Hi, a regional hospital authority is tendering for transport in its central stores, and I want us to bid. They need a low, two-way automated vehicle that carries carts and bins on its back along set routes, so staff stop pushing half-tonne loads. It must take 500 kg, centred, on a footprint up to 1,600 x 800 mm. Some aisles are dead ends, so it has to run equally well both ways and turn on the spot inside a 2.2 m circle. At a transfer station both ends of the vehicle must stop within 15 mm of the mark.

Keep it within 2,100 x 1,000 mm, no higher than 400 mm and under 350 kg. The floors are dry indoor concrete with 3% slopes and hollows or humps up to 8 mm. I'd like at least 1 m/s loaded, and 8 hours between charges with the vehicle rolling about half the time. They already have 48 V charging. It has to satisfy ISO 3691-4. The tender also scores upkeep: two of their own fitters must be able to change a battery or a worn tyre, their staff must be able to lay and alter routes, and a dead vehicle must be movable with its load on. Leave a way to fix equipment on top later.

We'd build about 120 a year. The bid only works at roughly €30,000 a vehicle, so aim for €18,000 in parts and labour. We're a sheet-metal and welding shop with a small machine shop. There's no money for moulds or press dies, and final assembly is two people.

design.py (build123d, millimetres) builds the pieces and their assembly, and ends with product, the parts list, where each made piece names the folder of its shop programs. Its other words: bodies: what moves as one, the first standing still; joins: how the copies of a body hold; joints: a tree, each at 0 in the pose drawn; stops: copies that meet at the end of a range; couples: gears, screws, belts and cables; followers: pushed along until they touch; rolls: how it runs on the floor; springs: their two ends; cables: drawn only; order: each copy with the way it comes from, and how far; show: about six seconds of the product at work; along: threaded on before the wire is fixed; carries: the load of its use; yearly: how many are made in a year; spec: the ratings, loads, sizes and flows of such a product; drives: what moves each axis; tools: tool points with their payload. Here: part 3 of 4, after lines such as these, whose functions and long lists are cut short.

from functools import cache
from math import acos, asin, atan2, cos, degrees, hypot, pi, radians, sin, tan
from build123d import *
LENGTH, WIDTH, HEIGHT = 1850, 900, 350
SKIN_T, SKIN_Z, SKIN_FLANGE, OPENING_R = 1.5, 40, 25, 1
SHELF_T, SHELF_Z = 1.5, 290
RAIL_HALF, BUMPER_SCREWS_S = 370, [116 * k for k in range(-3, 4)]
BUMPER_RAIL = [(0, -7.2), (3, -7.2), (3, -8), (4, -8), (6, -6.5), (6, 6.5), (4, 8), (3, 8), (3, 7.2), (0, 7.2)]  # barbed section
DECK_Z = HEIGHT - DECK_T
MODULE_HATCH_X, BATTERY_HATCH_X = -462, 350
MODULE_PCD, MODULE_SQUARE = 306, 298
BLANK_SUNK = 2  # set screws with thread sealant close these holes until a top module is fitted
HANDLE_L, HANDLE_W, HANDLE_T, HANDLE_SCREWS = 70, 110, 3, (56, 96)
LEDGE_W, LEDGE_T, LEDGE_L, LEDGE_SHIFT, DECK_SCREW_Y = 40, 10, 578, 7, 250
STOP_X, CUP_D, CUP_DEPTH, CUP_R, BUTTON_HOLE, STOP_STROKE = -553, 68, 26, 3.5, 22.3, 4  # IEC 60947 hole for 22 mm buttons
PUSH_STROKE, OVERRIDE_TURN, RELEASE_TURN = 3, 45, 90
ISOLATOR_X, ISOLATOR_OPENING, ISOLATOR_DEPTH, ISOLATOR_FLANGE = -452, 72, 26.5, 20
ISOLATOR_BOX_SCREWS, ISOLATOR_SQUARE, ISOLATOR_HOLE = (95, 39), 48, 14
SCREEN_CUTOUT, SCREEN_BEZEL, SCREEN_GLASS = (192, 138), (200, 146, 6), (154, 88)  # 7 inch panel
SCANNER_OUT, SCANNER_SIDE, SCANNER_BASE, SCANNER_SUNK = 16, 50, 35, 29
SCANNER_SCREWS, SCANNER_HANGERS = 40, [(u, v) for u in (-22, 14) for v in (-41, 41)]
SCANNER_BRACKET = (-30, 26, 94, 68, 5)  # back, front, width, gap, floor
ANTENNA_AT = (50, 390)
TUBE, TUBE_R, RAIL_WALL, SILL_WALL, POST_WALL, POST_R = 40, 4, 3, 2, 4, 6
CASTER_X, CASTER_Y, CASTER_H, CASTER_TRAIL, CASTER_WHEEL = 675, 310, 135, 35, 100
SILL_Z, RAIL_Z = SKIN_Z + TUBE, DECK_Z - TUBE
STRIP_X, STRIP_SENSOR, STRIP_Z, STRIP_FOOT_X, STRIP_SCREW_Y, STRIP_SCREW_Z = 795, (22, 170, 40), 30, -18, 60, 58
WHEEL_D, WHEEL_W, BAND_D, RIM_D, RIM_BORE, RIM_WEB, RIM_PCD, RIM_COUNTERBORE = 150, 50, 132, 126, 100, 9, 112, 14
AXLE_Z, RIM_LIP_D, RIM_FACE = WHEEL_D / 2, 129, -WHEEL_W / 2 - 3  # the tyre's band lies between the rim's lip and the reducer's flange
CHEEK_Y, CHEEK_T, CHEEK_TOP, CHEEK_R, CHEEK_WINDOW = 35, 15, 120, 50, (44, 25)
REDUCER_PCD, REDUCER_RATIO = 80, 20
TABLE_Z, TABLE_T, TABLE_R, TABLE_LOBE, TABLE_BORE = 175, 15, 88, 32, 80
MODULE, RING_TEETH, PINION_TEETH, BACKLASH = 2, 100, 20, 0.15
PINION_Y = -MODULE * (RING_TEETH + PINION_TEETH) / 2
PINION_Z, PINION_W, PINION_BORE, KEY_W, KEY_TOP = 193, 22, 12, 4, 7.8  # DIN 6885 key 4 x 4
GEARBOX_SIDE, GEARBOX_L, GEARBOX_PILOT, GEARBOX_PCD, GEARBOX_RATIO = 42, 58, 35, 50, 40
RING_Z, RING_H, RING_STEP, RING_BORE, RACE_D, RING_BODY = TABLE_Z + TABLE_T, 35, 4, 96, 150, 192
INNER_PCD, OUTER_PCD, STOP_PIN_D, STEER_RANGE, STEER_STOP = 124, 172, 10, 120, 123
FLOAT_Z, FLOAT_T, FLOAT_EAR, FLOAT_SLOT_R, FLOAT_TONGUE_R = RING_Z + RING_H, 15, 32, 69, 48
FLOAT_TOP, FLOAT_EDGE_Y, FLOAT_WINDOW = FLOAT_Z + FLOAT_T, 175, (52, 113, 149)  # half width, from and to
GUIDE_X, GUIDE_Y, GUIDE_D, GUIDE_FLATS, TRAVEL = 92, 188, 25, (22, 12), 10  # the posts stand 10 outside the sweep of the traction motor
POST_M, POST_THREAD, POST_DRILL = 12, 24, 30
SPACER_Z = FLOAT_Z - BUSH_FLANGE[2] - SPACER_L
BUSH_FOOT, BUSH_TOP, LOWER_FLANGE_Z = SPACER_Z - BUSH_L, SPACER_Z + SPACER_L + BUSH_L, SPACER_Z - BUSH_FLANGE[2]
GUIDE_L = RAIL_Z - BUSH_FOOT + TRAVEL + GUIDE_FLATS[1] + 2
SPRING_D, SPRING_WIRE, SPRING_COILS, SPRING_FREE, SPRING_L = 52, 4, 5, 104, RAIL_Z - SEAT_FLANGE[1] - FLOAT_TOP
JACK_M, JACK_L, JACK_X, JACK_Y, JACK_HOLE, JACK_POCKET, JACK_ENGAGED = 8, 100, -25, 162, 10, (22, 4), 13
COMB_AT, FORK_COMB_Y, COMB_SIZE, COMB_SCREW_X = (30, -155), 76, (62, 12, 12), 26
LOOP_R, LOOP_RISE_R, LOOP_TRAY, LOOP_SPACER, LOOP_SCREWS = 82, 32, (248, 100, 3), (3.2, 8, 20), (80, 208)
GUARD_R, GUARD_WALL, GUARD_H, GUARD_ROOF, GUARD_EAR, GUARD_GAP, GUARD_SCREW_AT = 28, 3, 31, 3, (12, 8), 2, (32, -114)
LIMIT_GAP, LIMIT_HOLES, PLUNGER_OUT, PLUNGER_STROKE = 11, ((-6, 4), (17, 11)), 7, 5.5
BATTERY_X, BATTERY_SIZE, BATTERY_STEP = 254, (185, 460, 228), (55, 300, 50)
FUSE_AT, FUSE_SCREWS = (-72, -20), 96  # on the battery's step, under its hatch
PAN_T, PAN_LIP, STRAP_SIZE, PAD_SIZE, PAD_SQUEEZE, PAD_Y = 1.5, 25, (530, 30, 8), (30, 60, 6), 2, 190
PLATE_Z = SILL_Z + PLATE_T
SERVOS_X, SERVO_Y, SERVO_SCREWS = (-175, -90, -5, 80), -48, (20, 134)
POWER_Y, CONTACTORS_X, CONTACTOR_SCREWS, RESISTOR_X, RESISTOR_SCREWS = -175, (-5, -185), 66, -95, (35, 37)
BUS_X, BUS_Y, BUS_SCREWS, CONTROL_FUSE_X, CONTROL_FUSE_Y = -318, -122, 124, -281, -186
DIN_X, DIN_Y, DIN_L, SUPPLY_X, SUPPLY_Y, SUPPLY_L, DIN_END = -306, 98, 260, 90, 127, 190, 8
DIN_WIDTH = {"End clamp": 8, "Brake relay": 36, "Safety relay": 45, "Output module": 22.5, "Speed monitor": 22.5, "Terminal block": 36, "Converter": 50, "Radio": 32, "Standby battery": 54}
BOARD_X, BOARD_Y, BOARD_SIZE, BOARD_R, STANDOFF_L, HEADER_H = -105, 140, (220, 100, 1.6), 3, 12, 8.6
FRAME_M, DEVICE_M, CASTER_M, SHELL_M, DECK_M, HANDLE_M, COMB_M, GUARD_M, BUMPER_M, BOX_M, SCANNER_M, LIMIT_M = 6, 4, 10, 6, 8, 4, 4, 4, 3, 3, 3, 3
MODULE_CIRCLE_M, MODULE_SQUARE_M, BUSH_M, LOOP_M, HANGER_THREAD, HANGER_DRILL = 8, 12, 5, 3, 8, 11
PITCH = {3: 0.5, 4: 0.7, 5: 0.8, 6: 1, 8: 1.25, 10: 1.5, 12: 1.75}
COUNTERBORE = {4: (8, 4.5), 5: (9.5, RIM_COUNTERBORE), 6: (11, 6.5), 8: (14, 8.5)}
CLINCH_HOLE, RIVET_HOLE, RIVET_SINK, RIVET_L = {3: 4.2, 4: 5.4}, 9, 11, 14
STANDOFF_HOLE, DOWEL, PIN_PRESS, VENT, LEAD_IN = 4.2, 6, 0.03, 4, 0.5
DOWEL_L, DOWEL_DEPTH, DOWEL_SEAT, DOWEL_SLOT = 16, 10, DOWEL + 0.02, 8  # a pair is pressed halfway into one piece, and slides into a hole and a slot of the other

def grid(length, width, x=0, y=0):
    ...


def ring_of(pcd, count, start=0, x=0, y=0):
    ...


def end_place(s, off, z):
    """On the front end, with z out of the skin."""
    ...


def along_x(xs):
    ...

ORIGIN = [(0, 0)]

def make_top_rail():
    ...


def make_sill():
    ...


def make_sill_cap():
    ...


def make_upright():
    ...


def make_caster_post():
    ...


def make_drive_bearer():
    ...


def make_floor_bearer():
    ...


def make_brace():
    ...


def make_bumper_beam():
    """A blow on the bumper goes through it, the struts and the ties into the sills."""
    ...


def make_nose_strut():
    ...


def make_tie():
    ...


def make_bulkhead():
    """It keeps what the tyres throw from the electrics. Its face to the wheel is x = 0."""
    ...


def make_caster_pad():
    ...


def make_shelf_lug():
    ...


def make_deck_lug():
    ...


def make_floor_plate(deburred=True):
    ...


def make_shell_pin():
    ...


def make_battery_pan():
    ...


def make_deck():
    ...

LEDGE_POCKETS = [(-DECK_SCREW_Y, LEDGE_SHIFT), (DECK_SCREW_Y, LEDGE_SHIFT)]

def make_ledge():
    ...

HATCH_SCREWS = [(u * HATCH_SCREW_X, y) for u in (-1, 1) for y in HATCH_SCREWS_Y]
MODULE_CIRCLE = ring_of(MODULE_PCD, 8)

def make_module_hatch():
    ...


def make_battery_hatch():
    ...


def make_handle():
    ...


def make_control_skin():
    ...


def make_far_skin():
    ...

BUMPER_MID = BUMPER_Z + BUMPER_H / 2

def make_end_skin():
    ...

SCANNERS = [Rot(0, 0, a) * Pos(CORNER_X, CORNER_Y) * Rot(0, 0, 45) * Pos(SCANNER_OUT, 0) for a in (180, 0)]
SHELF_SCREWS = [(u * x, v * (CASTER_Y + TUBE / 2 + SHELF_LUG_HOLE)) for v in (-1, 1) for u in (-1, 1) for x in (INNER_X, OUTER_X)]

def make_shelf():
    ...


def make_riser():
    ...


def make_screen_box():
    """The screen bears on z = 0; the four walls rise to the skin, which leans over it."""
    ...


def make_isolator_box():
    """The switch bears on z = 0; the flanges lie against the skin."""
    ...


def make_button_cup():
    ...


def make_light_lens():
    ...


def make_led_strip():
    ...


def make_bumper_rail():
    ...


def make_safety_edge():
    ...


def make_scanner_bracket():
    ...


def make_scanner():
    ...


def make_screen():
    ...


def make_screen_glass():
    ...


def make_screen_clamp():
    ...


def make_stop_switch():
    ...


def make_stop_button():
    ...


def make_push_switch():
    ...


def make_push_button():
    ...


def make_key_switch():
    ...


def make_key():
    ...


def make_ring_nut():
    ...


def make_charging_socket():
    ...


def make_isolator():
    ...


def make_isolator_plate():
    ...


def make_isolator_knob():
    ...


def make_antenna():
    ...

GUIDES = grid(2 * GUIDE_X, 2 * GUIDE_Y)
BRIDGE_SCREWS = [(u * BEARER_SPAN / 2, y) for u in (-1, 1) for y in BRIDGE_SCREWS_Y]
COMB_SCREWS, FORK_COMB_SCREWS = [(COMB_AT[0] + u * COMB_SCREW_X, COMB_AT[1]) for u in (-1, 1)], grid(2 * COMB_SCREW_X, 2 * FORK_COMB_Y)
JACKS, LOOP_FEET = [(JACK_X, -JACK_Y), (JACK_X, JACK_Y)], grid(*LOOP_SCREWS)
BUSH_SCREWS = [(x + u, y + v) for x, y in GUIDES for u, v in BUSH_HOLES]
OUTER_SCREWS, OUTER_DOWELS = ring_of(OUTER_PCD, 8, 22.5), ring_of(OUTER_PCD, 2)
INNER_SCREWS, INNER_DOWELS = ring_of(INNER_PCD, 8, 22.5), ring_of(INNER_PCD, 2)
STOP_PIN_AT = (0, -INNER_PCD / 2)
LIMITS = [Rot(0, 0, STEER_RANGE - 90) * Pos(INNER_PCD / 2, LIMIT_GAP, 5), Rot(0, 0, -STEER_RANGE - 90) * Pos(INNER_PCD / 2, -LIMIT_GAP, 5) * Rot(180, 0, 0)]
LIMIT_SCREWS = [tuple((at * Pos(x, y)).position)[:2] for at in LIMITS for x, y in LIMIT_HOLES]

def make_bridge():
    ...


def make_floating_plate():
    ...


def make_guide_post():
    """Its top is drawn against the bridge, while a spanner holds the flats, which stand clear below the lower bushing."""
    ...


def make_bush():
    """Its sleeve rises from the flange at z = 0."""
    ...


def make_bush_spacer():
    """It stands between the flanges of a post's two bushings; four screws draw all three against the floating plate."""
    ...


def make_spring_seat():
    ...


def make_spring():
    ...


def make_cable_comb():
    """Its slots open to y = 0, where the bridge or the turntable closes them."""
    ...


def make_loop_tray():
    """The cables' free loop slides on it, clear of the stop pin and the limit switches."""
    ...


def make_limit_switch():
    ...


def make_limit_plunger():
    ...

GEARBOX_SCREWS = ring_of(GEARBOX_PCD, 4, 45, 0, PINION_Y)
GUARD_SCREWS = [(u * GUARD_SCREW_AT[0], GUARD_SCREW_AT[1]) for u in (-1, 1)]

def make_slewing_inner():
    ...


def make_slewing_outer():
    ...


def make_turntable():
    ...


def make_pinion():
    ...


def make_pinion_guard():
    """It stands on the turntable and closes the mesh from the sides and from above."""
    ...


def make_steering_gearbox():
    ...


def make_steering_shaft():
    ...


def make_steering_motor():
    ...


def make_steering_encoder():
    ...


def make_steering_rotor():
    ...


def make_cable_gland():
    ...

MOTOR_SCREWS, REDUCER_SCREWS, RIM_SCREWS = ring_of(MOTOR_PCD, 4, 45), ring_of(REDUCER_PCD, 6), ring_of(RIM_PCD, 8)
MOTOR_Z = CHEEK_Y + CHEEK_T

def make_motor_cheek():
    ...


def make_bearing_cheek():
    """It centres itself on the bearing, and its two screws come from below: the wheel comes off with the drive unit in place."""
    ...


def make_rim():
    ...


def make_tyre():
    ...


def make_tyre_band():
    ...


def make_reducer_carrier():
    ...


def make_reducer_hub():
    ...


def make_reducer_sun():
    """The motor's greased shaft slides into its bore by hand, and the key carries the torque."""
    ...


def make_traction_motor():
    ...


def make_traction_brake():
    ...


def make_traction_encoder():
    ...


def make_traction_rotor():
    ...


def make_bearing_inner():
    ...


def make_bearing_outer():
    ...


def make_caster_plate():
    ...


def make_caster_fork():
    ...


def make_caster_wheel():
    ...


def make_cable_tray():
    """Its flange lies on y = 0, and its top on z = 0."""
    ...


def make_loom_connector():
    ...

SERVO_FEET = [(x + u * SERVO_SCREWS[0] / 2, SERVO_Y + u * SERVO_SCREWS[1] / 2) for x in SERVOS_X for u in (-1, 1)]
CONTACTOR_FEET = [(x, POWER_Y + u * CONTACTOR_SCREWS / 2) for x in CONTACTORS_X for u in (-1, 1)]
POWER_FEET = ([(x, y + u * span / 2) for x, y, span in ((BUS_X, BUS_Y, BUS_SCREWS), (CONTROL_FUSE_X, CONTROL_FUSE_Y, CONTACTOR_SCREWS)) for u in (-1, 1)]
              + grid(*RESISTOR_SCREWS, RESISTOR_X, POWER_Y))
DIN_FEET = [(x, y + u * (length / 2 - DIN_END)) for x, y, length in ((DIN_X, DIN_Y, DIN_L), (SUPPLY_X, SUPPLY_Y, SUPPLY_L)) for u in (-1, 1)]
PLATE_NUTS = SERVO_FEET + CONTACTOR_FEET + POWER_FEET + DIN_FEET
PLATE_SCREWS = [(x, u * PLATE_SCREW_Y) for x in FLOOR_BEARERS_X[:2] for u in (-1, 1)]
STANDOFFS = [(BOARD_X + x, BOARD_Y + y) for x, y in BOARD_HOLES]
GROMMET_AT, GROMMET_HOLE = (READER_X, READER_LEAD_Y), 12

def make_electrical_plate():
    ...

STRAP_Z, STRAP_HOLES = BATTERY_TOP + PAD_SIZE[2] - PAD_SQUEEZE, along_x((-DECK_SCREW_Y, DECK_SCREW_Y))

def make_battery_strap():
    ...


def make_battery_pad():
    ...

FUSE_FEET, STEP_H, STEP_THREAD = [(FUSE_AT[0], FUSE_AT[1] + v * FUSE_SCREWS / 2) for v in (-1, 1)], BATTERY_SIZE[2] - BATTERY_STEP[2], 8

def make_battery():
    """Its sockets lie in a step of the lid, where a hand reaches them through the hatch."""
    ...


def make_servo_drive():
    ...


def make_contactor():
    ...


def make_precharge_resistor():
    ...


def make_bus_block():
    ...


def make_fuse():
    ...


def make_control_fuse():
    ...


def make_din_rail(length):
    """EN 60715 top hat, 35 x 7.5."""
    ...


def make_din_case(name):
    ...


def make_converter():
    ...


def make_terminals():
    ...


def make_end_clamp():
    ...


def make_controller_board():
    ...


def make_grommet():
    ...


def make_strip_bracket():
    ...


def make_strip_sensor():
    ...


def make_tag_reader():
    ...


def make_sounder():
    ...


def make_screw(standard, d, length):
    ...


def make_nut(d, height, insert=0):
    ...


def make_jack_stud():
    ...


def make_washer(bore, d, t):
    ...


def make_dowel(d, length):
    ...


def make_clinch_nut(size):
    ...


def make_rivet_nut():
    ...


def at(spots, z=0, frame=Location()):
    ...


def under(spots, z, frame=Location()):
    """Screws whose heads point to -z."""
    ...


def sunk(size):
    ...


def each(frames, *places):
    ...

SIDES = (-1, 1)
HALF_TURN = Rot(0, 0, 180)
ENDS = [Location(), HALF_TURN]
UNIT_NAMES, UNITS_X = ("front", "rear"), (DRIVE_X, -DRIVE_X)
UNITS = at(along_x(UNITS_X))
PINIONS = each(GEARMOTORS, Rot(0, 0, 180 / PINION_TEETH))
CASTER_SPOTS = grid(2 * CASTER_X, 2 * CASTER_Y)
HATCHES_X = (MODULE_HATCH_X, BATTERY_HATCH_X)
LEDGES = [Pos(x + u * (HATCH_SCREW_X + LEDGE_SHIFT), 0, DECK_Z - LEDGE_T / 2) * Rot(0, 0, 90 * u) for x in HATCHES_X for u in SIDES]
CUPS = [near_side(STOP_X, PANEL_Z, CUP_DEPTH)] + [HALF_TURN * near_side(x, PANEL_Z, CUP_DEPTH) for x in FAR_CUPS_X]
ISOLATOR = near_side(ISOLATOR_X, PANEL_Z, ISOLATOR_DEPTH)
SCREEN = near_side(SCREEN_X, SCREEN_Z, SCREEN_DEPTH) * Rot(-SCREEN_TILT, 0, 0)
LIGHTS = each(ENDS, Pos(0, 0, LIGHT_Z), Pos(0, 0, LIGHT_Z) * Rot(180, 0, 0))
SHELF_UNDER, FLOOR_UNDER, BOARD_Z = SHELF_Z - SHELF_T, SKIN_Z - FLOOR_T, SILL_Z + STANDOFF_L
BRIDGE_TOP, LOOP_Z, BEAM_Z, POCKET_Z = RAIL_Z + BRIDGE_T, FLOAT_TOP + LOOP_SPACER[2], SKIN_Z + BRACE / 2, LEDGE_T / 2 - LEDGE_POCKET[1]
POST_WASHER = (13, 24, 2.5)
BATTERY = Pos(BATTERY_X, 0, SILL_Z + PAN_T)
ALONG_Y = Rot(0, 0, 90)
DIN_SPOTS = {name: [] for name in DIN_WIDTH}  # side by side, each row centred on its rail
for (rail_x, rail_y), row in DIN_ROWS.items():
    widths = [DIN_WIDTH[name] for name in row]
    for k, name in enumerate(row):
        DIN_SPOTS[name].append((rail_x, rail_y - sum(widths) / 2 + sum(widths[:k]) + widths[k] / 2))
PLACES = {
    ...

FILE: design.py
    "Gearbox screw": each(UNITS, *at(GEARBOX_SCREWS, RING_Z - COUNTERBORE[4][1])),
    "Slewing inner ring": each(UNITS, Pos(0, 0, RING_Z)),
    "Slewing gear ring": each(UNITS, Pos(0, 0, RING_Z)),
    "Inner ring screw": each(UNITS, *at(INNER_SCREWS, FLOAT_Z - RING_STEP - COUNTERBORE[8][1])),
    "Stop pin": each(UNITS, Pos(*STOP_PIN_AT, FLOAT_Z - RING_STEP - 15)),
    "Cable gland": each(UNITS, Pos(0, 0, RING_Z)),
    "Pinion guard": each(UNITS, Pos(0, 0, RING_Z)),
    "Guard screw": each(UNITS, *at(GUARD_SCREWS, RING_Z + GUARD_EAR[1])),
    "Pinion": each(PINIONS, Pos(0, 0, PINION_Z - TABLE_Z)),
    "Pinion washer": each(PINIONS, Pos(0, 0, PINION_Z + PINION_W - TABLE_Z)),
    "Pinion screw": each(PINIONS, Pos(0, 0, PINION_Z + PINION_W + 1.5 - TABLE_Z)),
    # suspension
    "Floating plate": each(UNITS, Pos(0, 0, FLOAT_Z)),
    "Bush": each(UNITS, *at(GUIDES, FLOAT_Z), *under(GUIDES, LOWER_FLANGE_Z)),
    "Bush spacer": each(UNITS, *at(GUIDES, SPACER_Z)),
    "Bush screw": each(UNITS, *under(BUSH_SCREWS, LOWER_FLANGE_Z)),
    "Gear ring screw": each(UNITS, *at(OUTER_SCREWS, FLOAT_TOP)),
    "Limit switch": each(UNITS, *(Pos(0, 0, FLOAT_TOP) * place for place in LIMITS)),
    "Limit plunger": each(UNITS, *(Pos(0, 0, FLOAT_TOP) * place for place in LIMITS)),
    "Limit screw": each(UNITS, *at(LIMIT_SCREWS, FLOAT_TOP + 10)),
    "Loop spacer": each(UNITS, *at(LOOP_FEET, FLOAT_TOP)),
    "Loop tray": each(UNITS, Pos(0, 0, LOOP_Z)),
    "Loop screw": each(UNITS, *at(LOOP_FEET, LOOP_Z + LOOP_TRAY[2] - sunk(LOOP_M))),
    "Jack stud": each(UNITS, *at(JACKS, FLOAT_TOP - JACK_ENGAGED + JACK_L)),
    "Stud nut": each(UNITS, *at(JACKS, FLOAT_TOP)),
    "Jack nut": each(UNITS, *at(JACKS, BRIDGE_TOP - JACK_POCKET[1] + TRAVEL)),  # the droop stop; run down in the workshop, they lift the wheel
    "Guide post": each(UNITS, *at(GUIDES, RAIL_Z - GUIDE_L)),
    "Spring": each(UNITS, *at(GUIDES, FLOAT_TOP)),
    "Spring seat": each(UNITS, *under(GUIDES, RAIL_Z)),
    "Bridge": each(UNITS, Pos(0, 0, RAIL_Z)),
    "Post washer": each(UNITS, *at(GUIDES, BRIDGE_TOP)),
    "Post screw": each(UNITS, *at(GUIDES, BRIDGE_TOP + POST_WASHER[2])),
    "Cable comb": each(UNITS, *(Pos(x, y + COMB_SIZE[2] / 2, z) * Rot(90, 0, 0) for x, y, z in ((*COMB_AT, RAIL_Z), (0, -FORK_COMB_Y, TABLE_Z), (0, FORK_COMB_Y, TABLE_Z)))),
    "Comb screw": each(UNITS, *under(COMB_SCREWS, RAIL_Z - COMB_SIZE[1]), *under(FORK_COMB_SCREWS, TABLE_Z - COMB_SIZE[1])),
    "Bridge screw": each(UNITS, *at(BRIDGE_SCREWS, BRIDGE_TOP)),
    # electrics
    "Electrical plate": [Pos(0, 0, SILL_Z)],
    "Plate nut": under(PLATE_NUTS, SILL_Z),
    "Standoff": at(STANDOFFS, SILL_Z),
    "Grommet": at([GROMMET_AT], SILL_Z),
    "Controller board": [Pos(BOARD_X, BOARD_Y, BOARD_Z)],
    "Board screw": at(STANDOFFS, BOARD_Z + BOARD_SIZE[2]),
    "Servo drive": [Pos(x, SERVO_Y, PLATE_Z) for x in SERVOS_X],
    "Contactor": [Pos(x, POWER_Y, PLATE_Z) for x in CONTACTORS_X],
    "Precharge resistor": [Pos(RESISTOR_X, POWER_Y, PLATE_Z)],
    "Distribution block": [Pos(BUS_X, BUS_Y, PLATE_Z) * ALONG_Y],
    "Control fuse": [Pos(CONTROL_FUSE_X, CONTROL_FUSE_Y, PLATE_Z)],
    "Device screw": at(SERVO_FEET + CONTACTOR_FEET + POWER_FEET, PLATE_Z + 3) + at(DIN_FEET, PLATE_Z + 1),
    "DIN rail": [Pos(DIN_X, DIN_Y, PLATE_Z) * ALONG_Y],
    "Supply rail": [Pos(SUPPLY_X, SUPPLY_Y, PLATE_Z) * ALONG_Y],
    **{name: each(at(spots, PLATE_Z), ALONG_Y) for name, spots in DIN_SPOTS.items()},
    "Plate screw": at(PLATE_SCREWS, PLATE_Z),
    "Battery": [BATTERY],
    "Main fuse": [BATTERY * Pos(*FUSE_AT, STEP_H) * ALONG_Y],
    "Fuse screw": at(FUSE_FEET, STEP_H + 3, BATTERY),
    "Battery strap": [Pos(BATTERY_X, 0, STRAP_Z + STRAP_SIZE[2] / 2) * Rot(0, 0, 90)],
    "Battery pad": at([(BATTERY_X, v * PAD_Y) for v in SIDES], STRAP_Z),
    "Strap screw": at([(BATTERY_X, v * DECK_SCREW_Y) for v in SIDES], STRAP_Z + STRAP_SIZE[2]),
    # shell
    "Shelf": [Pos(0, 0, SHELF_UNDER)],
    "Riser": each(ENDS, Pos(0, 0, SHELF_Z)),
    "Control skin": [Pos(0, -WIDTH / 2, SKIN_Z)],
    "Far skin": [HALF_TURN * Pos(0, -WIDTH / 2, SKIN_Z)],
    "End skin": each(ENDS, Pos(0, 0, SKIN_Z)),
    "Button cup": CUPS,
    "Screen box": [SCREEN],
    "Screen": [SCREEN],
    "Screen glass": [SCREEN],
    "Screen clamp": [SCREEN * Rot(0, 0, a) * Pos((SCREEN_CUTOUT[0] - 1) / 2, v * 45) for a in (0, 180) for v in SIDES],
    "Isolator box": [ISOLATOR],

    "Box nut": under(grid(*ISOLATOR_BOX_SCREWS), ISOLATOR_DEPTH - SKIN_T, ISOLATOR),
    "Isolator": [ISOLATOR * Pos(0, 0, -SKIN_T)],
    "Isolator plate": [ISOLATOR],
    "Isolator knob": [ISOLATOR],
    "Isolator screw": at(grid(ISOLATOR_SQUARE, ISOLATOR_SQUARE), 4 - sunk(4), ISOLATOR),
    "Box screw": at(grid(*ISOLATOR_BOX_SCREWS), ISOLATOR_DEPTH + SKIN_T, ISOLATOR),
    "Stop switch": CUPS[:2],
    "Stop button": CUPS[:2],
    "Charging socket": CUPS[2:3],
    "Reset switch": CUPS[3:4],
    "Reset button": CUPS[3:4],
    "Override switch": CUPS[4:5],
    "Override key": CUPS[4:5],
    "Release switch": CUPS[5:6],
    "Release key": CUPS[5:6],
    "Jog switch": CUPS[6:],
    "Jog button": CUPS[6:],
    "Ring nut": each(CUPS, *under(ORIGIN, -SKIN_T)),
    "Light lens": LIGHTS,
    "LED strip": LIGHTS,
    "Scanner bracket": each(SCANNERS, Pos(0, 0, SHELF_UNDER)),
    "Scanner": each(SCANNERS, Pos(0, 0, SHELF_UNDER - SCANNER_SUNK)),
    "Scanner screw": each(SCANNERS, *under(grid(SCANNER_SCREWS, SCANNER_SCREWS), SHELF_UNDER - SCANNER_SUNK - SCANNER_BRACKET[4])),
    "Bracket screw": each(SCANNERS, *at(SCANNER_HANGERS, SHELF_Z)),
    "Antenna": at([ANTENNA_AT], SHELF_Z),
    "Antenna nut": under([ANTENNA_AT], SHELF_UNDER),
    "Bumper nut": each(ENDS, *(end_place(s, -SKIN_T, BUMPER_MID) * Rot(180, 0, 0) for s in BUMPER_SCREWS_S)),
    "Bumper rail": each(ENDS, Pos(0, 0, BUMPER_MID)),
    "Bumper screw": each(ENDS, *(end_place(s, BUMPER_RAIL[4][0] - sunk(BUMPER_M), BUMPER_MID) for s in BUMPER_SCREWS_S)),
    "Safety edge": each(ENDS, Pos(0, 0, BUMPER_MID)),
    "Shell screw": at(SHELF_SCREWS, SHELF_Z),
    # deck
    "Deck": [Pos(0, 0, DECK_Z)],
    "Ledge": LEDGES,
    "Deck screw": each(LEDGES, *at(LEDGE_POCKETS, POCKET_Z)),
    "Module hatch": [Pos(MODULE_HATCH_X, 0, DECK_Z)],
    "Small blanking screw": at(MODULE_CIRCLE, HEIGHT - BLANK_SUNK, Pos(MODULE_HATCH_X, 0)),
    "Large blanking screw": at(grid(MODULE_SQUARE, MODULE_SQUARE, MODULE_HATCH_X), HEIGHT - BLANK_SUNK),
    "Battery hatch": [Pos(BATTERY_HATCH_X, 0, DECK_Z)],
    "Hatch screw": each(at(along_x(HATCHES_X)), *at(HATCH_SCREWS, HEIGHT - sunk(DECK_M))),
    "Handle": [Pos(BATTERY_HATCH_X, 0, HEIGHT - HANDLE_T)],
    "Handle screw": at(grid(*HANDLE_SCREWS, BATTERY_HATCH_X), HEIGHT - sunk(HANDLE_M)),
}

# The screws of casters, drive units and battery strap go in with medium thread locker
SCREWS = {
    "Caster screw": ("ISO4762", CASTER_M, 16),
    "Strip sensor screw": ("ISO7380", 4, 10),
    "Floor screw": ("ISO7380", DEVICE_M, 8),
    "Reducer screw": ("ISO4762", 6, 16),
    "Rim screw": ("ISO4762", 5, 45),
    "Motor screw": ("ISO4762", 5, 20),
    "Cheek screw": ("ISO4762", 8, 20),
    "Ear screw": ("ISO4762", 8, 35),
    "Gearbox screw": ("ISO4762", 4, 20),
    "Inner ring screw": ("ISO4762", 8, 35),
    "Pinion screw": ("ISO4762", 4, 12),
    "Gear ring screw": ("ISO4762", 8, 30),
    "Bush screw": ("ISO4762", BUSH_M, 70),
    "Loop screw": ("ISO10642", LOOP_M, 30),
    "Limit screw": ("ISO4762", LIMIT_M, 16),
    "Comb screw": ("ISO4762", COMB_M, 20),
    "Bridge screw": ("ISO4762", FRAME_M, 30),
    "Guard screw": ("ISO4762", GUARD_M, 20),
    "Post screw": ("ISO4762", POST_M, 35),
    "Loom screw": ("ISO4762", DEVICE_M, 25),
    "Fuse screw": ("ISO7380", DEVICE_M, 10),
    "Board screw": ("ISO7380", 3, 8),
    "Device screw": ("ISO7380", DEVICE_M, 8),
    "Plate screw": ("ISO7380", FRAME_M, 16),
    "Strap screw": ("ISO4762", DECK_M, 20),
    "Isolator screw": ("ISO10642", 4, 12),
    "Box screw": ("ISO7380", BOX_M, 6),
    "Scanner screw": ("ISO4762", SCANNER_M, 10),
    "Bracket screw": ("ISO7380", SCANNER_M, 8),
    "Bumper screw": ("ISO10642", BUMPER_M, 10),
    "Shell screw": ("ISO7380-2", SHELL_M, 10),
    "Deck screw": ("ISO7380-2", DECK_M, 16),
    "Hatch screw": ("ISO10642", DECK_M, 20),
    "Handle screw": ("ISO10642", HANDLE_M, 10),
    "Small blanking screw": ("ISO4026", MODULE_CIRCLE_M, 8),
    "Large blanking screw": ("ISO4026", MODULE_SQUARE_M, 10),
}


def placed(name, piece=None):
    piece = make_screw(*SCREWS[name]) if piece is None else piece
    return [piece.moved(place) for place in PLACES[name]]


if __name__ == "__main__":
    assembly = Compound(children=[
        *placed("Floor plate", make_floor_plate()),  # Floor plate
        *placed("Sill", make_sill()),  # Sill
        *placed("Sill cap", make_sill_cap()),  # Sill cap
        *placed("Tie", make_tie()),  # Tie
        *placed("Nose strut", make_nose_strut()),  # Nose strut
        *placed("Bumper beam", make_bumper_beam()),  # Bumper beam
        *placed("Bulkhead", make_bulkhead()),  # Bulkhead
        *placed("Shell pin", make_shell_pin()),  # Shell pin
        *placed("Floor bearer", make_floor_bearer()),  # Floor bearer
        *placed("Upright", make_upright()),  # Upright
        *placed("Caster post", make_caster_post()),  # Caster post
        *placed("Caster pad", make_caster_pad()),  # Caster pad
        *placed("Brace", make_brace()),  # Brace
        *placed("Drive bearer", make_drive_bearer()),  # Drive bearer
        *placed("Top rail", make_top_rail()),  # Top rail
        *placed("Deck lug", make_deck_lug()),  # Deck lug
        *placed("Shelf lug", make_shelf_lug()),  # Shelf lug
        *placed("Battery pan", make_battery_pan()),  # Battery pan
        *placed("Caster plate", make_caster_plate()),  # Caster plate
        *placed("Caster fork", make_caster_fork()),  # Caster fork
        *placed("Caster wheel", make_caster_wheel()),  # Caster wheel
        *placed("Caster screw"),  # Caster screw
        *placed("Cable tray", make_cable_tray()),  # Cable tray
        *placed("Loom nut", make_clinch_nut(DEVICE_M)),  # Loom nut
        *placed("Loom connector", make_loom_connector()),  # Loom connector
        *placed("Loom screw"),  # Loom screw
        *placed("Rivet nut", make_rivet_nut()),  # Rivet nut
        *placed("Floor nut", make_clinch_nut(DEVICE_M)),  # Floor nut
        *placed("Strip bracket", make_strip_bracket()),  # Strip bracket
        *placed("Strip sensor", make_strip_sensor()),  # Strip sensor
        *placed("Strip sensor screw"),  # Strip sensor screw
        *placed("Tag reader", make_tag_reader()),  # Tag reader
        *placed("Sounder", make_sounder()),  # Sounder
        *placed("Floor screw"),  # Floor screw
        *placed("Motor cheek", make_motor_cheek()),  # Motor cheek
        *placed("Bearing cheek", make_bearing_cheek()),  # Bearing cheek
        *placed("Hub reducer carrier", make_reducer_carrier()),  # Hub reducer carrier
        *placed("Hub reducer output", make_reducer_hub()),  # Hub reducer output
        *placed("Hub reducer sun", make_reducer_sun()),  # Hub reducer sun
        *placed("Reducer screw"),  # Reducer screw
        *placed("Rim", make_rim()),  # Rim
        *placed("Tyre", make_tyre()),  # Tyre
        *placed("Tyre band", make_tyre_band()),  # Tyre band
        *placed("Rim screw"),  # Rim screw
        *placed("Wheel bearing inner", make_bearing_inner()),  # Wheel bearing inner
        *placed("Wheel bearing outer", make_bearing_outer()),  # Wheel bearing outer
        *placed("Traction motor", make_traction_motor()),  # Traction motor
        *placed("Traction brake", make_traction_brake()),  # Traction brake
        *placed("Traction encoder", make_traction_encoder()),  # Traction encoder
        *placed("Traction rotor", make_traction_rotor()),  # Traction rotor
        *placed("Motor screw"),  # Motor screw
        *placed("Dowel", make_dowel(DOWEL, DOWEL_L)),  # Dowel
        *placed("Turntable", make_turntable()),  # Turntable
        *placed("Cheek screw"),  # Cheek screw
        *placed("Ear screw"),  # Ear screw
        *placed("Steering gearbox", make_steering_gearbox()),  # Steering gearbox
        *placed("Steering shaft", make_steering_shaft()),  # Steering shaft
        *placed("Steering motor", make_steering_motor()),  # Steering motor
        *placed("Steering encoder", make_steering_encoder()),  # Steering encoder
        *placed("Steering rotor", make_steering_rotor()),  # Steering rotor
        *placed("Gearbox screw"),  # Gearbox screw
        *placed("Slewing inner ring", make_slewing_inner()),  # Slewing inner ring
        *placed("Slewing gear ring", make_slewing_outer()),  # Slewing gear ring
        *placed("Inner ring screw"),  # Inner ring screw
        *placed("Stop pin", make_dowel(STOP_PIN_D, 45)),  # Stop pin
        *placed("Cable gland", make_cable_gland()),  # Cable gland
        *placed("Pinion", make_pinion()),  # Pinion
        *placed("Pinion washer", make_washer(4.3, 20, 1.5)),  # Pinion washer
        *placed("Pinion screw"),  # Pinion screw
        *placed("Pinion guard", make_pinion_guard()),  # Pinion guard
        *placed("Guard screw"),  # Guard screw
        *placed("Floating plate", make_floating_plate()),  # Floating plate
        *placed("Bush", make_bush()),  # Bush
        *placed("Bush spacer", make_bush_spacer()),  # Bush spacer
        *placed("Bush screw"),  # Bush screw
        *placed("Gear ring screw"),  # Gear ring screw
        *placed("Limit switch", make_limit_switch()),  # Limit switch
        *placed("Limit plunger", make_limit_plunger()),  # Limit plunger
        *placed("Limit screw"),  # Limit screw
        *placed("Guide post", make_guide_post()),  # Guide post
        *placed("Loop spacer", make_washer(*LOOP_SPACER)),  # Loop spacer
        *placed("Loop tray", make_loop_tray()),  # Loop tray
        *placed("Loop screw"),  # Loop screw
        *placed("Jack stud", make_jack_stud()),  # Jack stud
        *placed("Stud nut", make_nut(JACK_M, 6.8)),  # Stud nut
        *placed("Jack nut", make_nut(JACK_M, 6.8, 2.4)),  # Jack nut
        *placed("Spring", make_spring()),  # Spring
        *placed("Spring seat", make_spring_seat()),  # Spring seat
        *placed("Bridge", make_bridge()),  # Bridge
        *placed("Post washer", make_washer(*POST_WASHER)),  # Post washer
        *placed("Post screw"),  # Post screw
        *placed("Cable comb", make_cable_comb()),  # Cable comb
        *placed("Comb screw"),  # Comb screw
        *placed("Bridge screw"),  # Bridge screw
        *placed("Electrical plate", make_electrical_plate()),  # Electrical plate
        *placed("Plate nut", make_clinch_nut(DEVICE_M)),  # Plate nut
        *placed("Standoff", make_washer(3, STANDOFF_HOLE, STANDOFF_L)),  # Standoff
        *placed("Grommet", make_grommet()),  # Grommet
        *placed("Controller board", make_controller_board()),  # Controller board
        *placed("Board screw"),  # Board screw
        *placed("Servo drive", make_servo_drive()),  # Servo drive
        *placed("Contactor", make_contactor()),  # Contactor
        *placed("Precharge resistor", make_precharge_resistor()),  # Precharge resistor
        *placed("Distribution block", make_bus_block()),  # Distribution block
        *placed("Main fuse", make_fuse()),  # Main fuse
        *placed("Fuse screw"),  # Fuse screw
        *placed("Control fuse", make_control_fuse()),  # Control fuse
        *placed("End clamp", make_end_clamp()),  # End clamp
        *placed("DIN rail", make_din_rail(DIN_L)),  # DIN rail
        *placed("Supply rail", make_din_rail(SUPPLY_L)),  # Supply rail
        *placed("Device screw"),  # Device screw
        *placed("Radio", make_din_case("Radio")),  # Radio
        *placed("Safety relay", make_din_case("Safety relay")),  # Safety relay
        *placed("Output module", make_din_case("Output module")),  # Output module
        *placed("Speed monitor", make_din_case("Speed monitor")),  # Speed monitor
        *placed("Brake relay", make_din_case("Brake relay")),  # Brake relay
        *placed("Terminal block", make_terminals()),  # Terminal block
        *placed("Converter", make_converter()),  # Converter
        *placed("Standby battery", make_din_case("Standby battery")),  # Standby battery
        *placed("Plate screw"),  # Plate screw
        *placed("Battery", make_battery()),  # Battery
        *placed("Battery strap", make_battery_strap()),  # Battery strap
        *placed("Battery pad", make_battery_pad()),  # Battery pad
        *placed("Strap screw"),  # Strap screw
        *placed("Shelf", make_shelf()),  # Shelf
        *placed("Riser", make_riser()),  # Riser
        *placed("Control skin", make_control_skin()),  # Control skin
        *placed("Far skin", make_far_skin()),  # Far skin
        *placed("End skin", make_end_skin()),  # End skin
        *placed("Button cup", make_button_cup()),  # Button cup
        *placed("Screen box", make_screen_box()),  # Screen box
        *placed("Screen", make_screen()),  # Screen
        *placed("Screen glass", make_screen_glass()),  # Screen glass
        *placed("Screen clamp", make_screen_clamp()),  # Screen clamp
        *placed("Isolator box", make_isolator_box()),  # Isolator box
        *placed("Box nut", make_clinch_nut(BOX_M)),  # Box nut
        *placed("Isolator", make_isolator()),  # Isolator
        *placed("Isolator plate", make_isolator_plate()),  # Isolator plate
        *placed("Isolator knob", make_isolator_knob()),  # Isolator knob
        *placed("Isolator screw"),  # Isolator screw
        *placed("Box screw"),  # Box screw
        *placed("Stop switch", make_stop_switch()),  # Stop switch
        *placed("Stop button", make_stop_button()),  # Stop button
        *placed("Charging socket", make_charging_socket()),  # Charging socket
        *placed("Reset switch", make_push_switch()),  # Reset switch
        *placed("Reset button", make_push_button()),  # Reset button
        *placed("Override switch", make_key_switch()),  # Override switch
        *placed("Override key", make_key()),  # Override key
        *placed("Release switch", make_key_switch()),  # Release switch
        *placed("Release key", make_key()),  # Release key
        *placed("Jog switch", make_push_switch()),  # Jog switch
        *placed("Jog button", make_push_button()),  # Jog button
        *placed("Ring nut", make_ring_nut()),  # Ring nut
        *placed("Light lens", make_light_lens()),  # Light lens
        *placed("LED strip", make_led_strip()),  # LED strip
        *placed("Scanner bracket", make_scanner_bracket()),  # Scanner bracket
        *placed("Scanner", make_scanner()),  # Scanner
        *placed("Scanner screw"),  # Scanner screw
        *placed("Bracket screw"),  # Bracket screw
        *placed("Antenna", make_antenna()),  # Antenna
        *placed("Antenna nut", make_nut(12, 6)),  # Antenna nut
        *placed("Bumper nut", make_clinch_nut(BUMPER_M)),  # Bumper nut
        *placed("Bumper rail", make_bumper_rail()),  # Bumper rail
        *placed("Bumper screw"),  # Bumper screw
        *placed("Safety edge", make_safety_edge()),  # Safety edge
        *placed("Shell screw"),  # Shell screw
        *placed("Deck", make_deck()),  # Deck
        *placed("Ledge", make_ledge()),  # Ledge
        *placed("Deck screw"),  # Deck screw
        *placed("Module hatch", make_module_hatch()),  # Module hatch
        *placed("Small blanking screw"),  # Small blanking screw
        *placed("Large blanking screw"),  # Large blanking screw
        *placed("Battery hatch", make_battery_hatch()),  # Battery hatch
        *placed("Hatch screw"),  # Hatch screw
        *placed("Handle", make_handle()),  # Handle
        *placed("Handle screw"),  # Handle screw
    ])


# ================================================================ the product
def copies(*names):
    return [f"{name}-{k + 1}" for name in names for k in range(len(PLACES[name]))]


def share(k, *names, of=2):
    """The copies that belong to drive unit, end or caster number k."""
    return [copy for name in names for n in [len(PLACES[name]) // of] for copy in copies(name)[k * n:(k + 1) * n]]


def one(k, name):
    return f"{name}-{k + 1}"


def place_of(copy):
    name, _, number = copy.rpartition("-")
    return PLACES[name][int(number) - 1]


def point(place, *xyz):
    return [round(v, 3) for v in (place * Pos(*xyz)).position]


def way(place, *xyz):
    return [round(v, 5) for v in (place * Pos(*xyz)).position - place.position]


def made(names, material, finish):
    names = [names] if isinstance(names, str) else names
    return {name: {"folder": name.lower().replace(" ", "_"), "material": material, "finish": finish} for name in names}


def bought(name, what, finish, grams, material="mild steel S235", threads=()):
    return {name: {"bought": what, "finish": finish, "material": material, "grams": grams, **({"threads": list(threads)} if threads else {})}}


def tapped(spots, d, z0, z1):
    return [{"male": False, "d": d, "pitch": PITCH[d], "from": [x, y, z0], "to": [x, y, z1]} for x, y in spots]


STEEL, SHEET, ZINCED, ALLOY = "mild steel S235", "steel DC01", "galvanised steel DX51D", "aluminium 6061-T6"
GEAR_STEEL, RACE_STEEL, SHAFT_STEEL = "case-hardening steel 16MnCr5", "alloy steel 42CrMo4", "steel C45"
YELLOW, BLACK, GREY = "#f4ee1e paint", "#26282a paint", "#8d9094 paint"
CASTER = "swivel caster 100 x 32, polyurethane, 300 kg, sealed ball bearings"
REDUCER = "planetary hub reducer 20:1, 60 N m rated, 120 N m peak, with its own wheel bearings and lip seal"
TRACTION = "servo motor 48 V 400 W 1.27 N m 3200 rpm, 60 flange, with 24 V 8 W spring brake of 2 N m for emergency stops of 400 J, and 17 bit safety encoder with sine and cosine tracks"
STEERING = "servo motor 48 V 100 W 0.32 N m 3000 rpm with multi-turn absolute safety encoder and planetary gearbox 40:1"
SLEWING = "four-point ball slewing bearing 96 x 204 x 35, sealed and greased, outer gear module 2, 100 teeth"
LIMIT = "sealed plunger limit switch 24 V 1 A, spring return, 5.5 stroke"
TYRE = "press-on polyurethane tyre 150 x 50 on a steel band, 93 Shore A, 450 kg"
PANEL = "7 inch touch panel 24 V 8 W, RS-232"
STOP = "emergency stop button 22 mm, 3 NC, latching, twist to release"
RESET = "push button 22 mm, blue, 1 NO, spring return"
OVERRIDE = "key switch 22 mm, 2 NO, spring return from 45 degrees"
RELEASE = "key switch 22 mm, 2 NO and 1 NC, force-guided, with detents at 0 and 90 degrees; the key is free only at 0"
JOG = "push button 22 mm, white, 1 NO, spring return"
HANDLE = "rotary isolator handle 64 x 64, red on yellow, with detent"
BARREL = [{"male": True, "d": 22, "pitch": 1, "from": [0, 0, 0], "to": [0, 0, -16]}]

PIECES = {
    **made(("Floor plate", "Sill", "Floor bearer", "Upright", "Caster post", "Caster pad", "Brace", "Drive bearer", "Top rail", "Deck lug", "Shelf lug", "Battery pan"), STEEL, BLACK),
    **made(("Shelf", "Riser", "Control skin", "Far skin", "End skin", "Isolator box"), SHEET, YELLOW),
    **made(("Button cup", "Screen box"), SHEET, GREY),  # welded into the shell, then masked off and coated grey
    **made("Deck", STEEL, YELLOW),
    **made("Ledge", STEEL, YELLOW),
    **made("Module hatch", ALLOY, YELLOW),
    **made("Battery hatch", ALLOY, YELLOW),
    **made("Light lens", "acrylic", "#1018f0 plastic"),
    **made("Bumper rail", "aluminium 6063-T6", "aluminium"),
    **made("Scanner bracket", ALLOY, "black anodised aluminium"),
    **made("Strip bracket", "aluminium 5052-H32", "aluminium"),
    **made("Cable tray", SHEET, BLACK),
    **made("Electrical plate", ZINCED, "zinc steel"),
    **made("Battery strap", STEEL, "zinc steel"),
    **made("Controller board", "FR4", "green"),
    **made("Motor cheek", ALLOY, "aluminium"),
    **made("Bearing cheek", ALLOY, "aluminium"),
    **made("Turntable", ALLOY, "aluminium"),
    **made("Rim", SHAFT_STEEL, "blackened steel"),
    **made("Pinion", GEAR_STEEL, "blackened steel"),
    **made(("Floating plate", "Bush spacer", "Bridge"), ALLOY, "aluminium"),
    **made("Guide post", "hardened shaft steel", "steel"),
    **made("Spring seat", "acetal (POM)", "white plastic"),
    **made("Spring", "spring steel", "blackened steel"),
    **made(("Cable comb", "Pinion guard"), "PA12", "black plastic"),
    **made("Cable gland", "rubber NBR", "black rubber"),
    **made("Loop tray", "acetal (POM)", "white plastic"),
    **made(("Sill cap", "Tie", "Nose strut", "Bumper beam"), STEEL, BLACK),
    **made("Bulkhead", SHEET, BLACK),
    **bought("Bush", "linear ball bushing LMK25UU, 25 x 40 x 59, square flange, sealed and greased, static 1570 N", "steel", 300, "bearing steel 100Cr6"),
    **bought("Caster plate", CASTER, "zinc steel", 600),
    **bought("Caster fork", CASTER, "zinc steel", 650),
    **bought("Caster wheel", CASTER, "#d9601a plastic", 450, "TPU"),
    **bought("Hub reducer carrier", REDUCER, "blackened steel", 1400, RACE_STEEL, tapped(REDUCER_SCREWS, 6, CHEEK_Y, CHEEK_Y - 12)),
    **bought("Hub reducer output", REDUCER, "blackened steel", 1100, RACE_STEEL, tapped(RIM_SCREWS, 5, WHEEL_W / 2, CHEEK_Y - 2)),
    **bought("Hub reducer sun", REDUCER, "steel", 150, GEAR_STEEL),
    **bought("Tyre", TYRE, "#e06a14 plastic", 240, "TPU"),
    **bought("Tyre band", TYRE, "steel", 480),
    "Wheel bearing inner": {"bought": "BEARING 6204"},
    "Wheel bearing outer": {"bought": "BEARING 6204"},
    **bought("Traction motor", TRACTION, "#1c1c1e paint", 900, ALLOY),
    **bought("Traction brake", TRACTION, "steel", 400),
    **bought("Traction encoder", TRACTION, "black plastic", 100, "PBT-GF30"),
    **bought("Traction rotor", TRACTION, "steel", 400, SHAFT_STEEL),
    **bought("Steering gearbox", STEERING, "aluminium", 380, ALLOY, tapped(ring_of(GEARBOX_PCD, 4, 45), 4, 0, -12)),
    **bought("Steering shaft", STEERING, "steel", 180, RACE_STEEL, tapped(ORIGIN, 4, PINION_Z - TABLE_Z + PINION_W - 0.5, PINION_Z - TABLE_Z + PINION_W - 14)),
    **bought("Steering motor", STEERING, "#1c1c1e paint", 340, ALLOY),
    **bought("Steering encoder", STEERING, "black plastic", 50, "PBT-GF30"),
    **bought("Steering rotor", STEERING, "steel", 110, SHAFT_STEEL),
    **bought("Slewing inner ring", SLEWING, "steel", 2200, RACE_STEEL),
    **bought("Slewing gear ring", SLEWING, "steel", 2900, RACE_STEEL, tapped(OUTER_SCREWS, 8, RING_H, RING_H - 18)),
    **bought("Limit switch", LIMIT, "black plastic", 14, "PBT-GF30"),
    **bought("Limit plunger", LIMIT, "steel", 1),
    **bought("Pinion washer", "shaft end washer 4.3 x 20 x 1.5", "zinc steel", 4),
    "Dowel": {"bought": f"ISO2338 {DOWEL}x{DOWEL_L}"},
    "Stop pin": {"bought": "ISO2338 10x45"},
    "Post washer": {"bought": "ISO7089 M12"},
    "Jack stud": {"bought": f"ROD M{JACK_M}x{JACK_L}"},
    "Stud nut": {"bought": f"ISO4032 M{JACK_M}"},
    "Jack nut": {"bought": f"ISO7040 M{JACK_M}"},
    "Standoff": {"bought": "STANDOFF M3x12"},
    **{name: {"bought": f"CLINCH M{size}"} for name, size in (("Loom nut", DEVICE_M), ("Floor nut", DEVICE_M), ("Plate nut", DEVICE_M), ("Box nut", BOX_M), ("Bumper nut", BUMPER_M))},
    **bought("Rivet nut", "countersunk knurled steel rivet nut M6, hole 9, grip 1.7 to 4", "zinc steel", 4, threads=tapped(ORIGIN, FRAME_M, 0, -RIVET_L)),
    **bought("Shell pin", "projection weld pin 6 x 12 with a tapered tip", BLACK, 3.5),
    **bought("Loop spacer", "nylon spacer 3.2 x 8 x 20", "white plastic", 1, "PA6"),
    **bought("Loom connector", "keyed 24-way plug and socket with latch, 24 V 5 A", "black plastic", 45, "PA6 V0"),
    **bought("Battery pad", "self-adhesive cellular rubber strip 30 x 6, 60 long", "black rubber", 2, "foam"),
    **bought("End clamp", "end clamp for top hat rail, 8 wide", "#9a9da0 plastic", 8, "PA6 V0"),
    **bought("Control fuse", "blade fuse 5 A 58 V in its holder", "black plastic", 20, "PA6 V0"),
    "Antenna nut": {"bought": "ISO4035 M12"},
    **bought("Strip sensor", "magnetic guide sensor, 16 points, 24 V 2 W, CAN", "#2b2d30 plastic", 250, "ABS",
             [{"male": False, "d": 4, "pitch": PITCH[4], "from": [0, v * STRIP_SCREW_Y / 2, STRIP_SCREW_Z - STRIP_Z],
               "to": [9, v * STRIP_SCREW_Y / 2, STRIP_SCREW_Z - STRIP_Z]} for v in SIDES]),
    **bought("Tag reader", "RFID floor tag reader 24 V 2 W, RS-485", "#2b2d30 plastic", 220, "ABS"),
    **bought("Sounder", "voice and tone sounder 24 V 5 W", "black plastic", 150, "ABS"),
    **bought("Grommet", "rubber grommet 12 x 5 for 1.5 mm sheet", "black rubber", 1, "rubber EPDM"),
    **bought("Servo drive", "servo drive 48 V, 15 A rated, 45 A peak, CANopen, with two-channel safe torque off, quick stop and limit inputs, brake output and a passive tap of the encoder's tracks", "#202428 paint", 420, ALLOY),
    **bought("Contactor", "sealed DC contactor 100 A, coil 24 V 4 W, with mirror contact", "black plastic", 300, "PBT-GF30 V0"),
    **bought("Precharge resistor", "aluminium-clad resistor 22 ohm 100 W", "aluminium", 115, ALLOY),
    **bought("Distribution block", "two-pole distribution block 125 A 58 V, shrouded, with blade fuses 2 x 20 A and 2 x 7.5 A", "#55585c plastic", 220, "PA6 V0"),
    **bought("Main fuse", "fuse 80 A 80 V DC in its holder", "#b3271e plastic", 120, "PA6 V0"),
    **bought("DIN rail", "top hat rail EN 60715 35 x 7.5, 260 long", "zinc steel", 80),
    **bought("Supply rail", "top hat rail EN 60715 35 x 7.5, 190 long", "zinc steel", 60),
    **bought("Radio", "Wi-Fi radio module with serial port, 24 V 3 W, DIN rail", "#30486c plastic", 200, "ABS"),
    **bought("Safety relay", "configurable two-channel safety relay, base unit, PL e: 20 inputs, two of them for 8k2 edges, test pulses, four safe outputs of 2 A, module bus, 24 V 5 W, DIN rail",
             "#e8c410 plastic", 250, "PA6 V0"),
    **bought("Output module", "expansion module for the safety relay: eight tested safe outputs of 0.5 A with delays, 24 V 2 W, DIN rail", "#e8c410 plastic", 130, "PA6 V0"),
    **bought("Speed monitor", "expansion module for the safety relay, PL d: two encoder inputs for safe speed, direction, position and stop ramp, 24 V 3 W, DIN rail", "#e8c410 plastic", 130, "PA6 V0"),
    **bought("Standby battery", "LiFePO4 standby module 24 V 1.5 Ah with 5 W charger, protection board, thermistor and 2 A fuse, DIN rail", "#55585c plastic", 480, "PC V0"),
    **bought("Brake relay", "two force-guided relays in one case, each 2 NO and 1 NC, 6 A, coils 24 V 1 W, DIN rail", "#e8c410 plastic", 150, "PA6 V0"),
    **bought("Terminal block", "three-level terminal block 24 V 10 A, eighteen ways, six of them fused, DIN rail", "#9a9da0 plastic", 140, "PA6 V0"),
    **bought("Converter", "isolated DC-DC converter 48 V to 24 V 120 W with input fuse, DIN rail", "aluminium", 520, ALLOY),
    **bought("Battery", "LiFePO4 battery pack 48 V 60 Ah, 120 A peak, with protection board on CAN, thermistors, fused charge port switched by an isolated 12 V pilot input, and keyed sockets", "#24509a paint", 28000,
             threads=tapped(FUSE_FEET, DEVICE_M, STEP_H, STEP_H - STEP_THREAD)),
    **bought("Screen", PANEL, "#3a3b3d plastic", 480, "ABS"),
    **bought("Screen glass", PANEL, "#42e0f4 plastic", 80, "glass"),
    **bought("Screen clamp", "panel mounting clip with pressure screw", "zinc steel", 8),
    **bought("Isolator", "load-break switch 100 A 60 V DC, door mounted", "black plastic", 260, "PA6 V0", tapped(grid(ISOLATOR_SQUARE, ISOLATOR_SQUARE), 4, 0, -10)),
    **bought("Isolator plate", HANDLE, "#e8dc20 plastic", 35, "PA6"),
    **bought("Isolator knob", HANDLE, "#e01a1e plastic", 25, "PA6"),
    **bought("Stop switch", STOP, "#e8dc20 plastic", 35, "PA6", BARREL),
    **bought("Stop button", STOP, "#ee2028 plastic", 15, "PA6"),
    **bought("Charging socket", "keyed touch-proof panel socket 22 mm, two poles 60 V 30 A and four pilot contacts", "black plastic", 30, "PA6 V0", BARREL),
    **bought("Reset switch", RESET, "black plastic", 25, "PA6", BARREL),
    **bought("Reset button", RESET, "#1c4fd0 plastic", 3, "PA6"),
    **bought("Override switch", OVERRIDE, "black plastic", 45, "PA6", BARREL),
    **bought("Override key", OVERRIDE, "steel", 15),
    **bought("Release switch", RELEASE, "black plastic", 50, "PA6", BARREL),
    **bought("Release key", RELEASE, "steel", 15),
    **bought("Jog switch", JOG, "black plastic", 25, "PA6", BARREL),
    **bought("Jog button", JOG, "white plastic", 3, "PA6"),
    **bought("Ring nut", "ring nut M22 x 1", "black plastic", 3, "PA6-GF30", [{"male": False, "d": 22, "pitch": 1, "from": [0, 0, 0], "to": [0, 0, 5]}]),
    **bought("LED strip", "self-adhesive LED strip, blue, 5 wide, 24 V 1.2 W", "white plastic", 3, "silicone"),
    **bought("Scanner", "safety laser scanner 270 degrees, 2 m protective field, 80 ms, 24 V 4 W, with two protective field outputs, a warning field output and three complementary pairs of field select inputs",
             "#17171a plastic", 130, "PC", tapped(grid(SCANNER_SCREWS, SCANNER_SCREWS), 3, 0, 7)),
    **bought("Antenna", "low-profile Wi-Fi antenna, M12 stud", "black plastic", 45, "ABS", [{"male": True, "d": 12, "pitch": PITCH[12], "from": [0, 0, 0], "to": [0, 0, -14]}]),
    **bought("Safety edge", "pressure-sensitive safety edge 25 x 30, 24 V, 8k2, made to size with moulded corners", "#232426 rubber", 650, "rubber EPDM"),
    **bought("Handle", "recessed pull handle 110 x 70", "#d4d5da paint", 140, "zinc"),
    **{name: {"bought": f"{standard} M{d}x{length}"} for name, (standard, d, length) in SCREWS.items()},
}
for name, grams in (("Shell screw", 4), ("Deck screw", 10)):
    _, d, length = SCREWS[name]
    PIECES |= bought(name, f"flanged button head screw M{d} x {length}, ISO 7380-2", "zinc steel", grams, "bolt steel 23MnB4",
                     [{"male": True, "d": d, "pitch": PITCH[d], "from": [0, 0, 0], "to": [0, 0, -length]}])
for name in ("Hatch screw", "Bracket screw", "Isolator screw"):  # their heads are painted
    PIECES[name]["finish"] = YELLOW

# ---------------------------------------------------------------- bodies, joints and drives
BODIES, JOINTS, STOPS, COUPLES, FOLLOWERS, DRIVES, SPRINGS, WHEELS = {"frame": copies("Floor plate")}, [], [], [], [], [], [], []
X, Y, Z = [1, 0, 0], [0, 1, 0], [0, 0, 1]


def joint(name, kind, on, moves, where, axis, **more):
    JOINTS.append({"name": name, "type": kind, "on": on, "moves": moves, "at": list(where), "axis": axis, **more})

for k, (end, x) in enumerate(zip(UNIT_NAMES, UNITS_X)):
    carrier, fork, wheel, pinion = (f"{end} {part}" for part in ("carrier", "fork", "wheel", "pinion"))
    dowels = share(k, "Dowel")
    BODIES[carrier] = share(k, "Floating plate", "Bush", "Bush spacer", "Bush screw", "Slewing gear ring", "Gear ring screw", "Limit switch", "Limit screw", "Loop spacer", "Loop tray", "Loop screw",
                            "Jack stud", "Stud nut", "Jack nut") + dowels[4:]
    BODIES[fork] = share(k, "Turntable", "Slewing inner ring", "Inner ring screw", "Stop pin", "Cable gland", "Pinion guard", "Guard screw", "Motor cheek", "Bearing cheek",
                         "Cheek screw", "Hub reducer carrier", "Reducer screw", "Wheel bearing outer", "Traction motor", "Traction brake", "Traction encoder", "Motor screw",
                         "Steering gearbox", "Steering motor", "Steering encoder", "Gearbox screw", "Ear screw") + dowels[:4] + share(k, "Cable comb")[1:] + share(k, "Comb screw")[2:]
    BODIES[wheel] = share(k, "Rim", "Tyre", "Tyre band", "Hub reducer output", "Rim screw", "Wheel bearing inner")
    BODIES[pinion] = share(k, "Pinion", "Steering shaft", "Pinion washer", "Pinion screw")
    BODIES[f"{end} traction rotor"] = share(k, "Traction rotor", "Hub reducer sun")
    BODIES[f"{end} steering rotor"] = share(k, "Steering rotor")
    joint(f"{end} suspension", "slide", "frame", carrier, (x, 0, FLOAT_Z), Z, range=[-TRAVEL, TRAVEL])  # the wheel drops only where the floor falls away
    joint(f"{end} steering", "hinge", carrier, fork, (x, 0, RING_Z + RING_H / 2), Z, range=[-STEER_RANGE, STEER_RANGE])
    joint(wheel, "hinge", fork, wheel, (x, 0, AXLE_Z), Y)
    joint(f"{end} traction rotor", "hinge", fork, f"{end} traction rotor", (x, MOTOR_Z, AXLE_Z), Y)
    joint(pinion, "hinge", fork, pinion, (x, PINION_Y, TABLE_Z), Z)
    joint(f"{end} steering rotor", "hinge", fork, f"{end} steering rotor", (x, PINION_Y, TABLE_Z - GEARBOX_L), Z)
    STOPS += [{"joint": f"{end} suspension", "at": -TRAVEL, "between": [share(k, "Jack nut")[0], one(k, "Bridge")]},
              {"joint": f"{end} suspension", "at": TRAVEL, "between": [share(k, "Bush")[0], share(k, "Spring seat")[0]]}]
    COUPLES += [{"follows": f"{end} traction rotor", "drive": wheel, "ratio": -REDUCER_RATIO, "between": [one(k, "Hub reducer sun"), one(k, "Hub reducer output")], "unit": True},
                {"follows": pinion, "drive": f"{end} steering", "ratio": RING_TEETH / PINION_TEETH, "between": [one(k, "Pinion"), one(k, "Slewing gear ring")]},
                {"follows": f"{end} steering rotor", "drive": pinion, "ratio": GEARBOX_RATIO, "between": [one(k, "Steering rotor"), one(k, "Steering shaft")], "unit": True}]
    DRIVES += [{"joint": wheel, "by": [one(k, "Traction motor"), one(k, "Traction rotor")], "rated": 24, "peak": 70, "speed": 917, "brake": True},
               {"joint": f"{end} steering", "by": [one(k, "Steering motor"), one(k, "Steering rotor")], "rated": 40, "peak": 100, "speed": 90}]
    SPRINGS += [{"copy": copy, "from": [carrier, point(place_of(copy), 0, 0, 0)], "to": ["frame", point(place_of(copy), 0, 0, SPRING_L)]} for copy in share(k, "Spring")]
    WHEELS.append([wheel, one(k, "Tyre")])
    for side, plunger in zip(("left", "right"), share(k, "Limit plunger")):
        limit = f"{end} {side} limit"
        BODIES[limit] = [plunger]
        joint(limit, "slide", carrier, limit, point(place_of(plunger), 0, 0, 0), way(place_of(plunger), 0, 1, 0), range=[0, PLUNGER_STROKE])
        FOLLOWERS.append({"joint": limit, "between": [plunger, one(k, "Stop pin")], "toward": -1})
    BODIES[f"stop button {k + 1}"] = [one(k, "Stop button")]
    joint(f"stop button {k + 1}", "slide", "frame", f"stop button {k + 1}", point(CUPS[k], 0, 0, 0), way(CUPS[k], 0, 0, -1), range=[0, STOP_STROKE],
          holds_by=[one(k, "Stop button"), one(k, "Stop switch")])
    BODIES[f"jog button {k + 1}"] = [one(k, "Jog button")]
    joint(f"jog {k + 1}", "slide", "frame", f"jog button {k + 1}", point(CUPS[6 + k], 0, 0, 0), way(CUPS[6 + k], 0, 0, -1), range=[0, PUSH_STROKE], holds_by="hand")
for k, (x, y) in enumerate(CASTER_SPOTS):
    swivel, wheel = f"caster {k + 1} swivel", f"caster {k + 1} wheel"
    BODIES[swivel], BODIES[wheel] = [one(k, "Caster fork")], [one(k, "Caster wheel")]
    joint(swivel, "hinge", "frame", swivel, (x, y, CASTER_H - 15), Z)
    joint(wheel, "hinge", swivel, wheel, (x - CASTER_TRAIL, y, CASTER_WHEEL / 2), Y)
    WHEELS.append([wheel, one(k, "Caster wheel")])
BODIES["isolator knob"] = copies("Isolator knob")
BODIES["reset button"], BODIES["override key"], BODIES["release key"] = copies("Reset button"), copies("Override key"), copies("Release key")
joint("reset", "slide", "frame", "reset button", point(CUPS[3], 0, 0, 0), way(CUPS[3], 0, 0, -1), range=[0, PUSH_STROKE], holds_by="hand")
joint("override", "hinge", "frame", "override key", point(CUPS[4], 0, 0, 0), way(CUPS[4], 0, 0, -1), range=[0, OVERRIDE_TURN], holds_by="hand")
joint("release", "hinge", "frame", "release key", point(CUPS[5], 0, 0, 0), way(CUPS[5], 0, 0, -1), range=[0, RELEASE_TURN], holds_by=["Release key-1", "Release switch-1"])
joint("isolator", "hinge", "frame", "isolator knob", point(ISOLATOR, 0, 0, 0), Y, range=[-90, 0], holds_by=["Isolator knob-1", "Isolator plate-1"])

# ---------------------------------------------------------------- joins: MIG on frame and deck; TIG on the shell, whose seams are ground flush
CORNERS = range(4)
WELDS = (
    [(c, "Floor plate-1") for c in copies("Sill", "Floor bearer", "Tie", "Nose strut", "Bumper beam", "Bulkhead", "Shell pin") + copies("Upright")[4:]]
    + [(c, sill) for c in copies("Floor bearer", "Bulkhead") for sill in copies("Sill")]
    + [pair for k, (sill, hanger) in enumerate(((0, 6), (1, 7), (1, 5), (0, 4))) for pair in (
        (one(k, "Sill cap"), one(sill, "Sill")), (one(k, "Tie"), one(k, "Sill cap")), (one(k, "Tie"), one(hanger, "Upright")),
        (one(k, "Nose strut"), one(hanger, "Upright")), (one(k, "Nose strut"), one(k // 2, "Bumper beam")))]
    + [("Battery pan-1", c) for c in copies("Floor bearer")[2:]]
    + [pair for k in CORNERS for inner, outer, rail in [(one(k // 2 * 2, "Drive bearer"), one(k // 2 * 2 + 1, "Drive bearer"), one(k % 2, "Top rail"))] for pair in (
        (one(k, "Upright"), one(k % 2, "Sill")), (one(k, "Upright"), rail), (one(k, "Upright"), inner), (one(k, "Upright"), one(k, "Brace")), (one(k + 4, "Upright"), outer),
        (one(k, "Caster post"), rail), (one(k, "Caster post"), outer), (one(k, "Caster post"), one(k, "Brace")), (one(k, "Caster post"), one(k, "Caster pad")),
        (one(k % 2, "Cable tray"), one(k, "Upright")), (one(k % 2, "Cable tray"), one(k, "Caster post")),
        (one(k % 2 * 4 + k // 2 * 2, "Shelf lug"), one(k, "Upright")), (one(k % 2 * 4 + k // 2 * 2 + 1, "Shelf lug"), one(k, "Caster post")))]
    + [(c, one(v, "Top rail")) for v in (0, 1) for c in share(v, "Deck lug")]
    + [(c, "Shelf-1") for c in copies("Riser", "Control skin", "Far skin", "End skin")]
    + [(c, side) for c in copies("End skin") for side in copies("Control skin", "Far skin")]
    + [("Screen box-1", "Control skin-1"), ("Button cup-1", "Control skin-1")] + [(c, "Far skin-1") for c in copies("Button cup")[1:]]
    + [(c, "Deck-1") for c in copies("Ledge")])
JOINS = [[a, b, "weld"] for a, b in WELDS]
JOINS += [[c, host, "crimp"] for c in copies("Rivet nut") for host in copies("Drive bearer", "Floor bearer") if point(place_of(c), 0, 0, -TUBE / 2)[::2] == point(place_of(host), 0, 0, 0)[::2]]
JOINS += [[c, f"{host}-1", "press"] for name, host in (("Standoff", "Electrical plate"), ("Plate nut", "Electrical plate"), ("Floor nut", "Floor plate"), ("Box nut", "Isolator box"))
          for c in copies(name)]
JOINS += [[c, "Cable tray-2", "press"] for c in copies("Loom nut")]
JOINS += [["Grommet-1", "Electrical plate-1", "snap"]] + [[c, "Battery strap-1", "glue"] for c in copies("Battery pad")]
# The end clamps are snapped on, then screwed tight against the rail
JOINS += [[c, "DIN rail-1" if point(place_of(c), 0, 0, 0)[0] == DIN_X else "Supply rail-1", "snap"] for c in copies(*DIN_WIDTH)]
JOINS += [[c, "Screen-1", "clamp"] for c in copies("Screen clamp")] + [["Screen glass-1", "Screen-1", "glue"]]
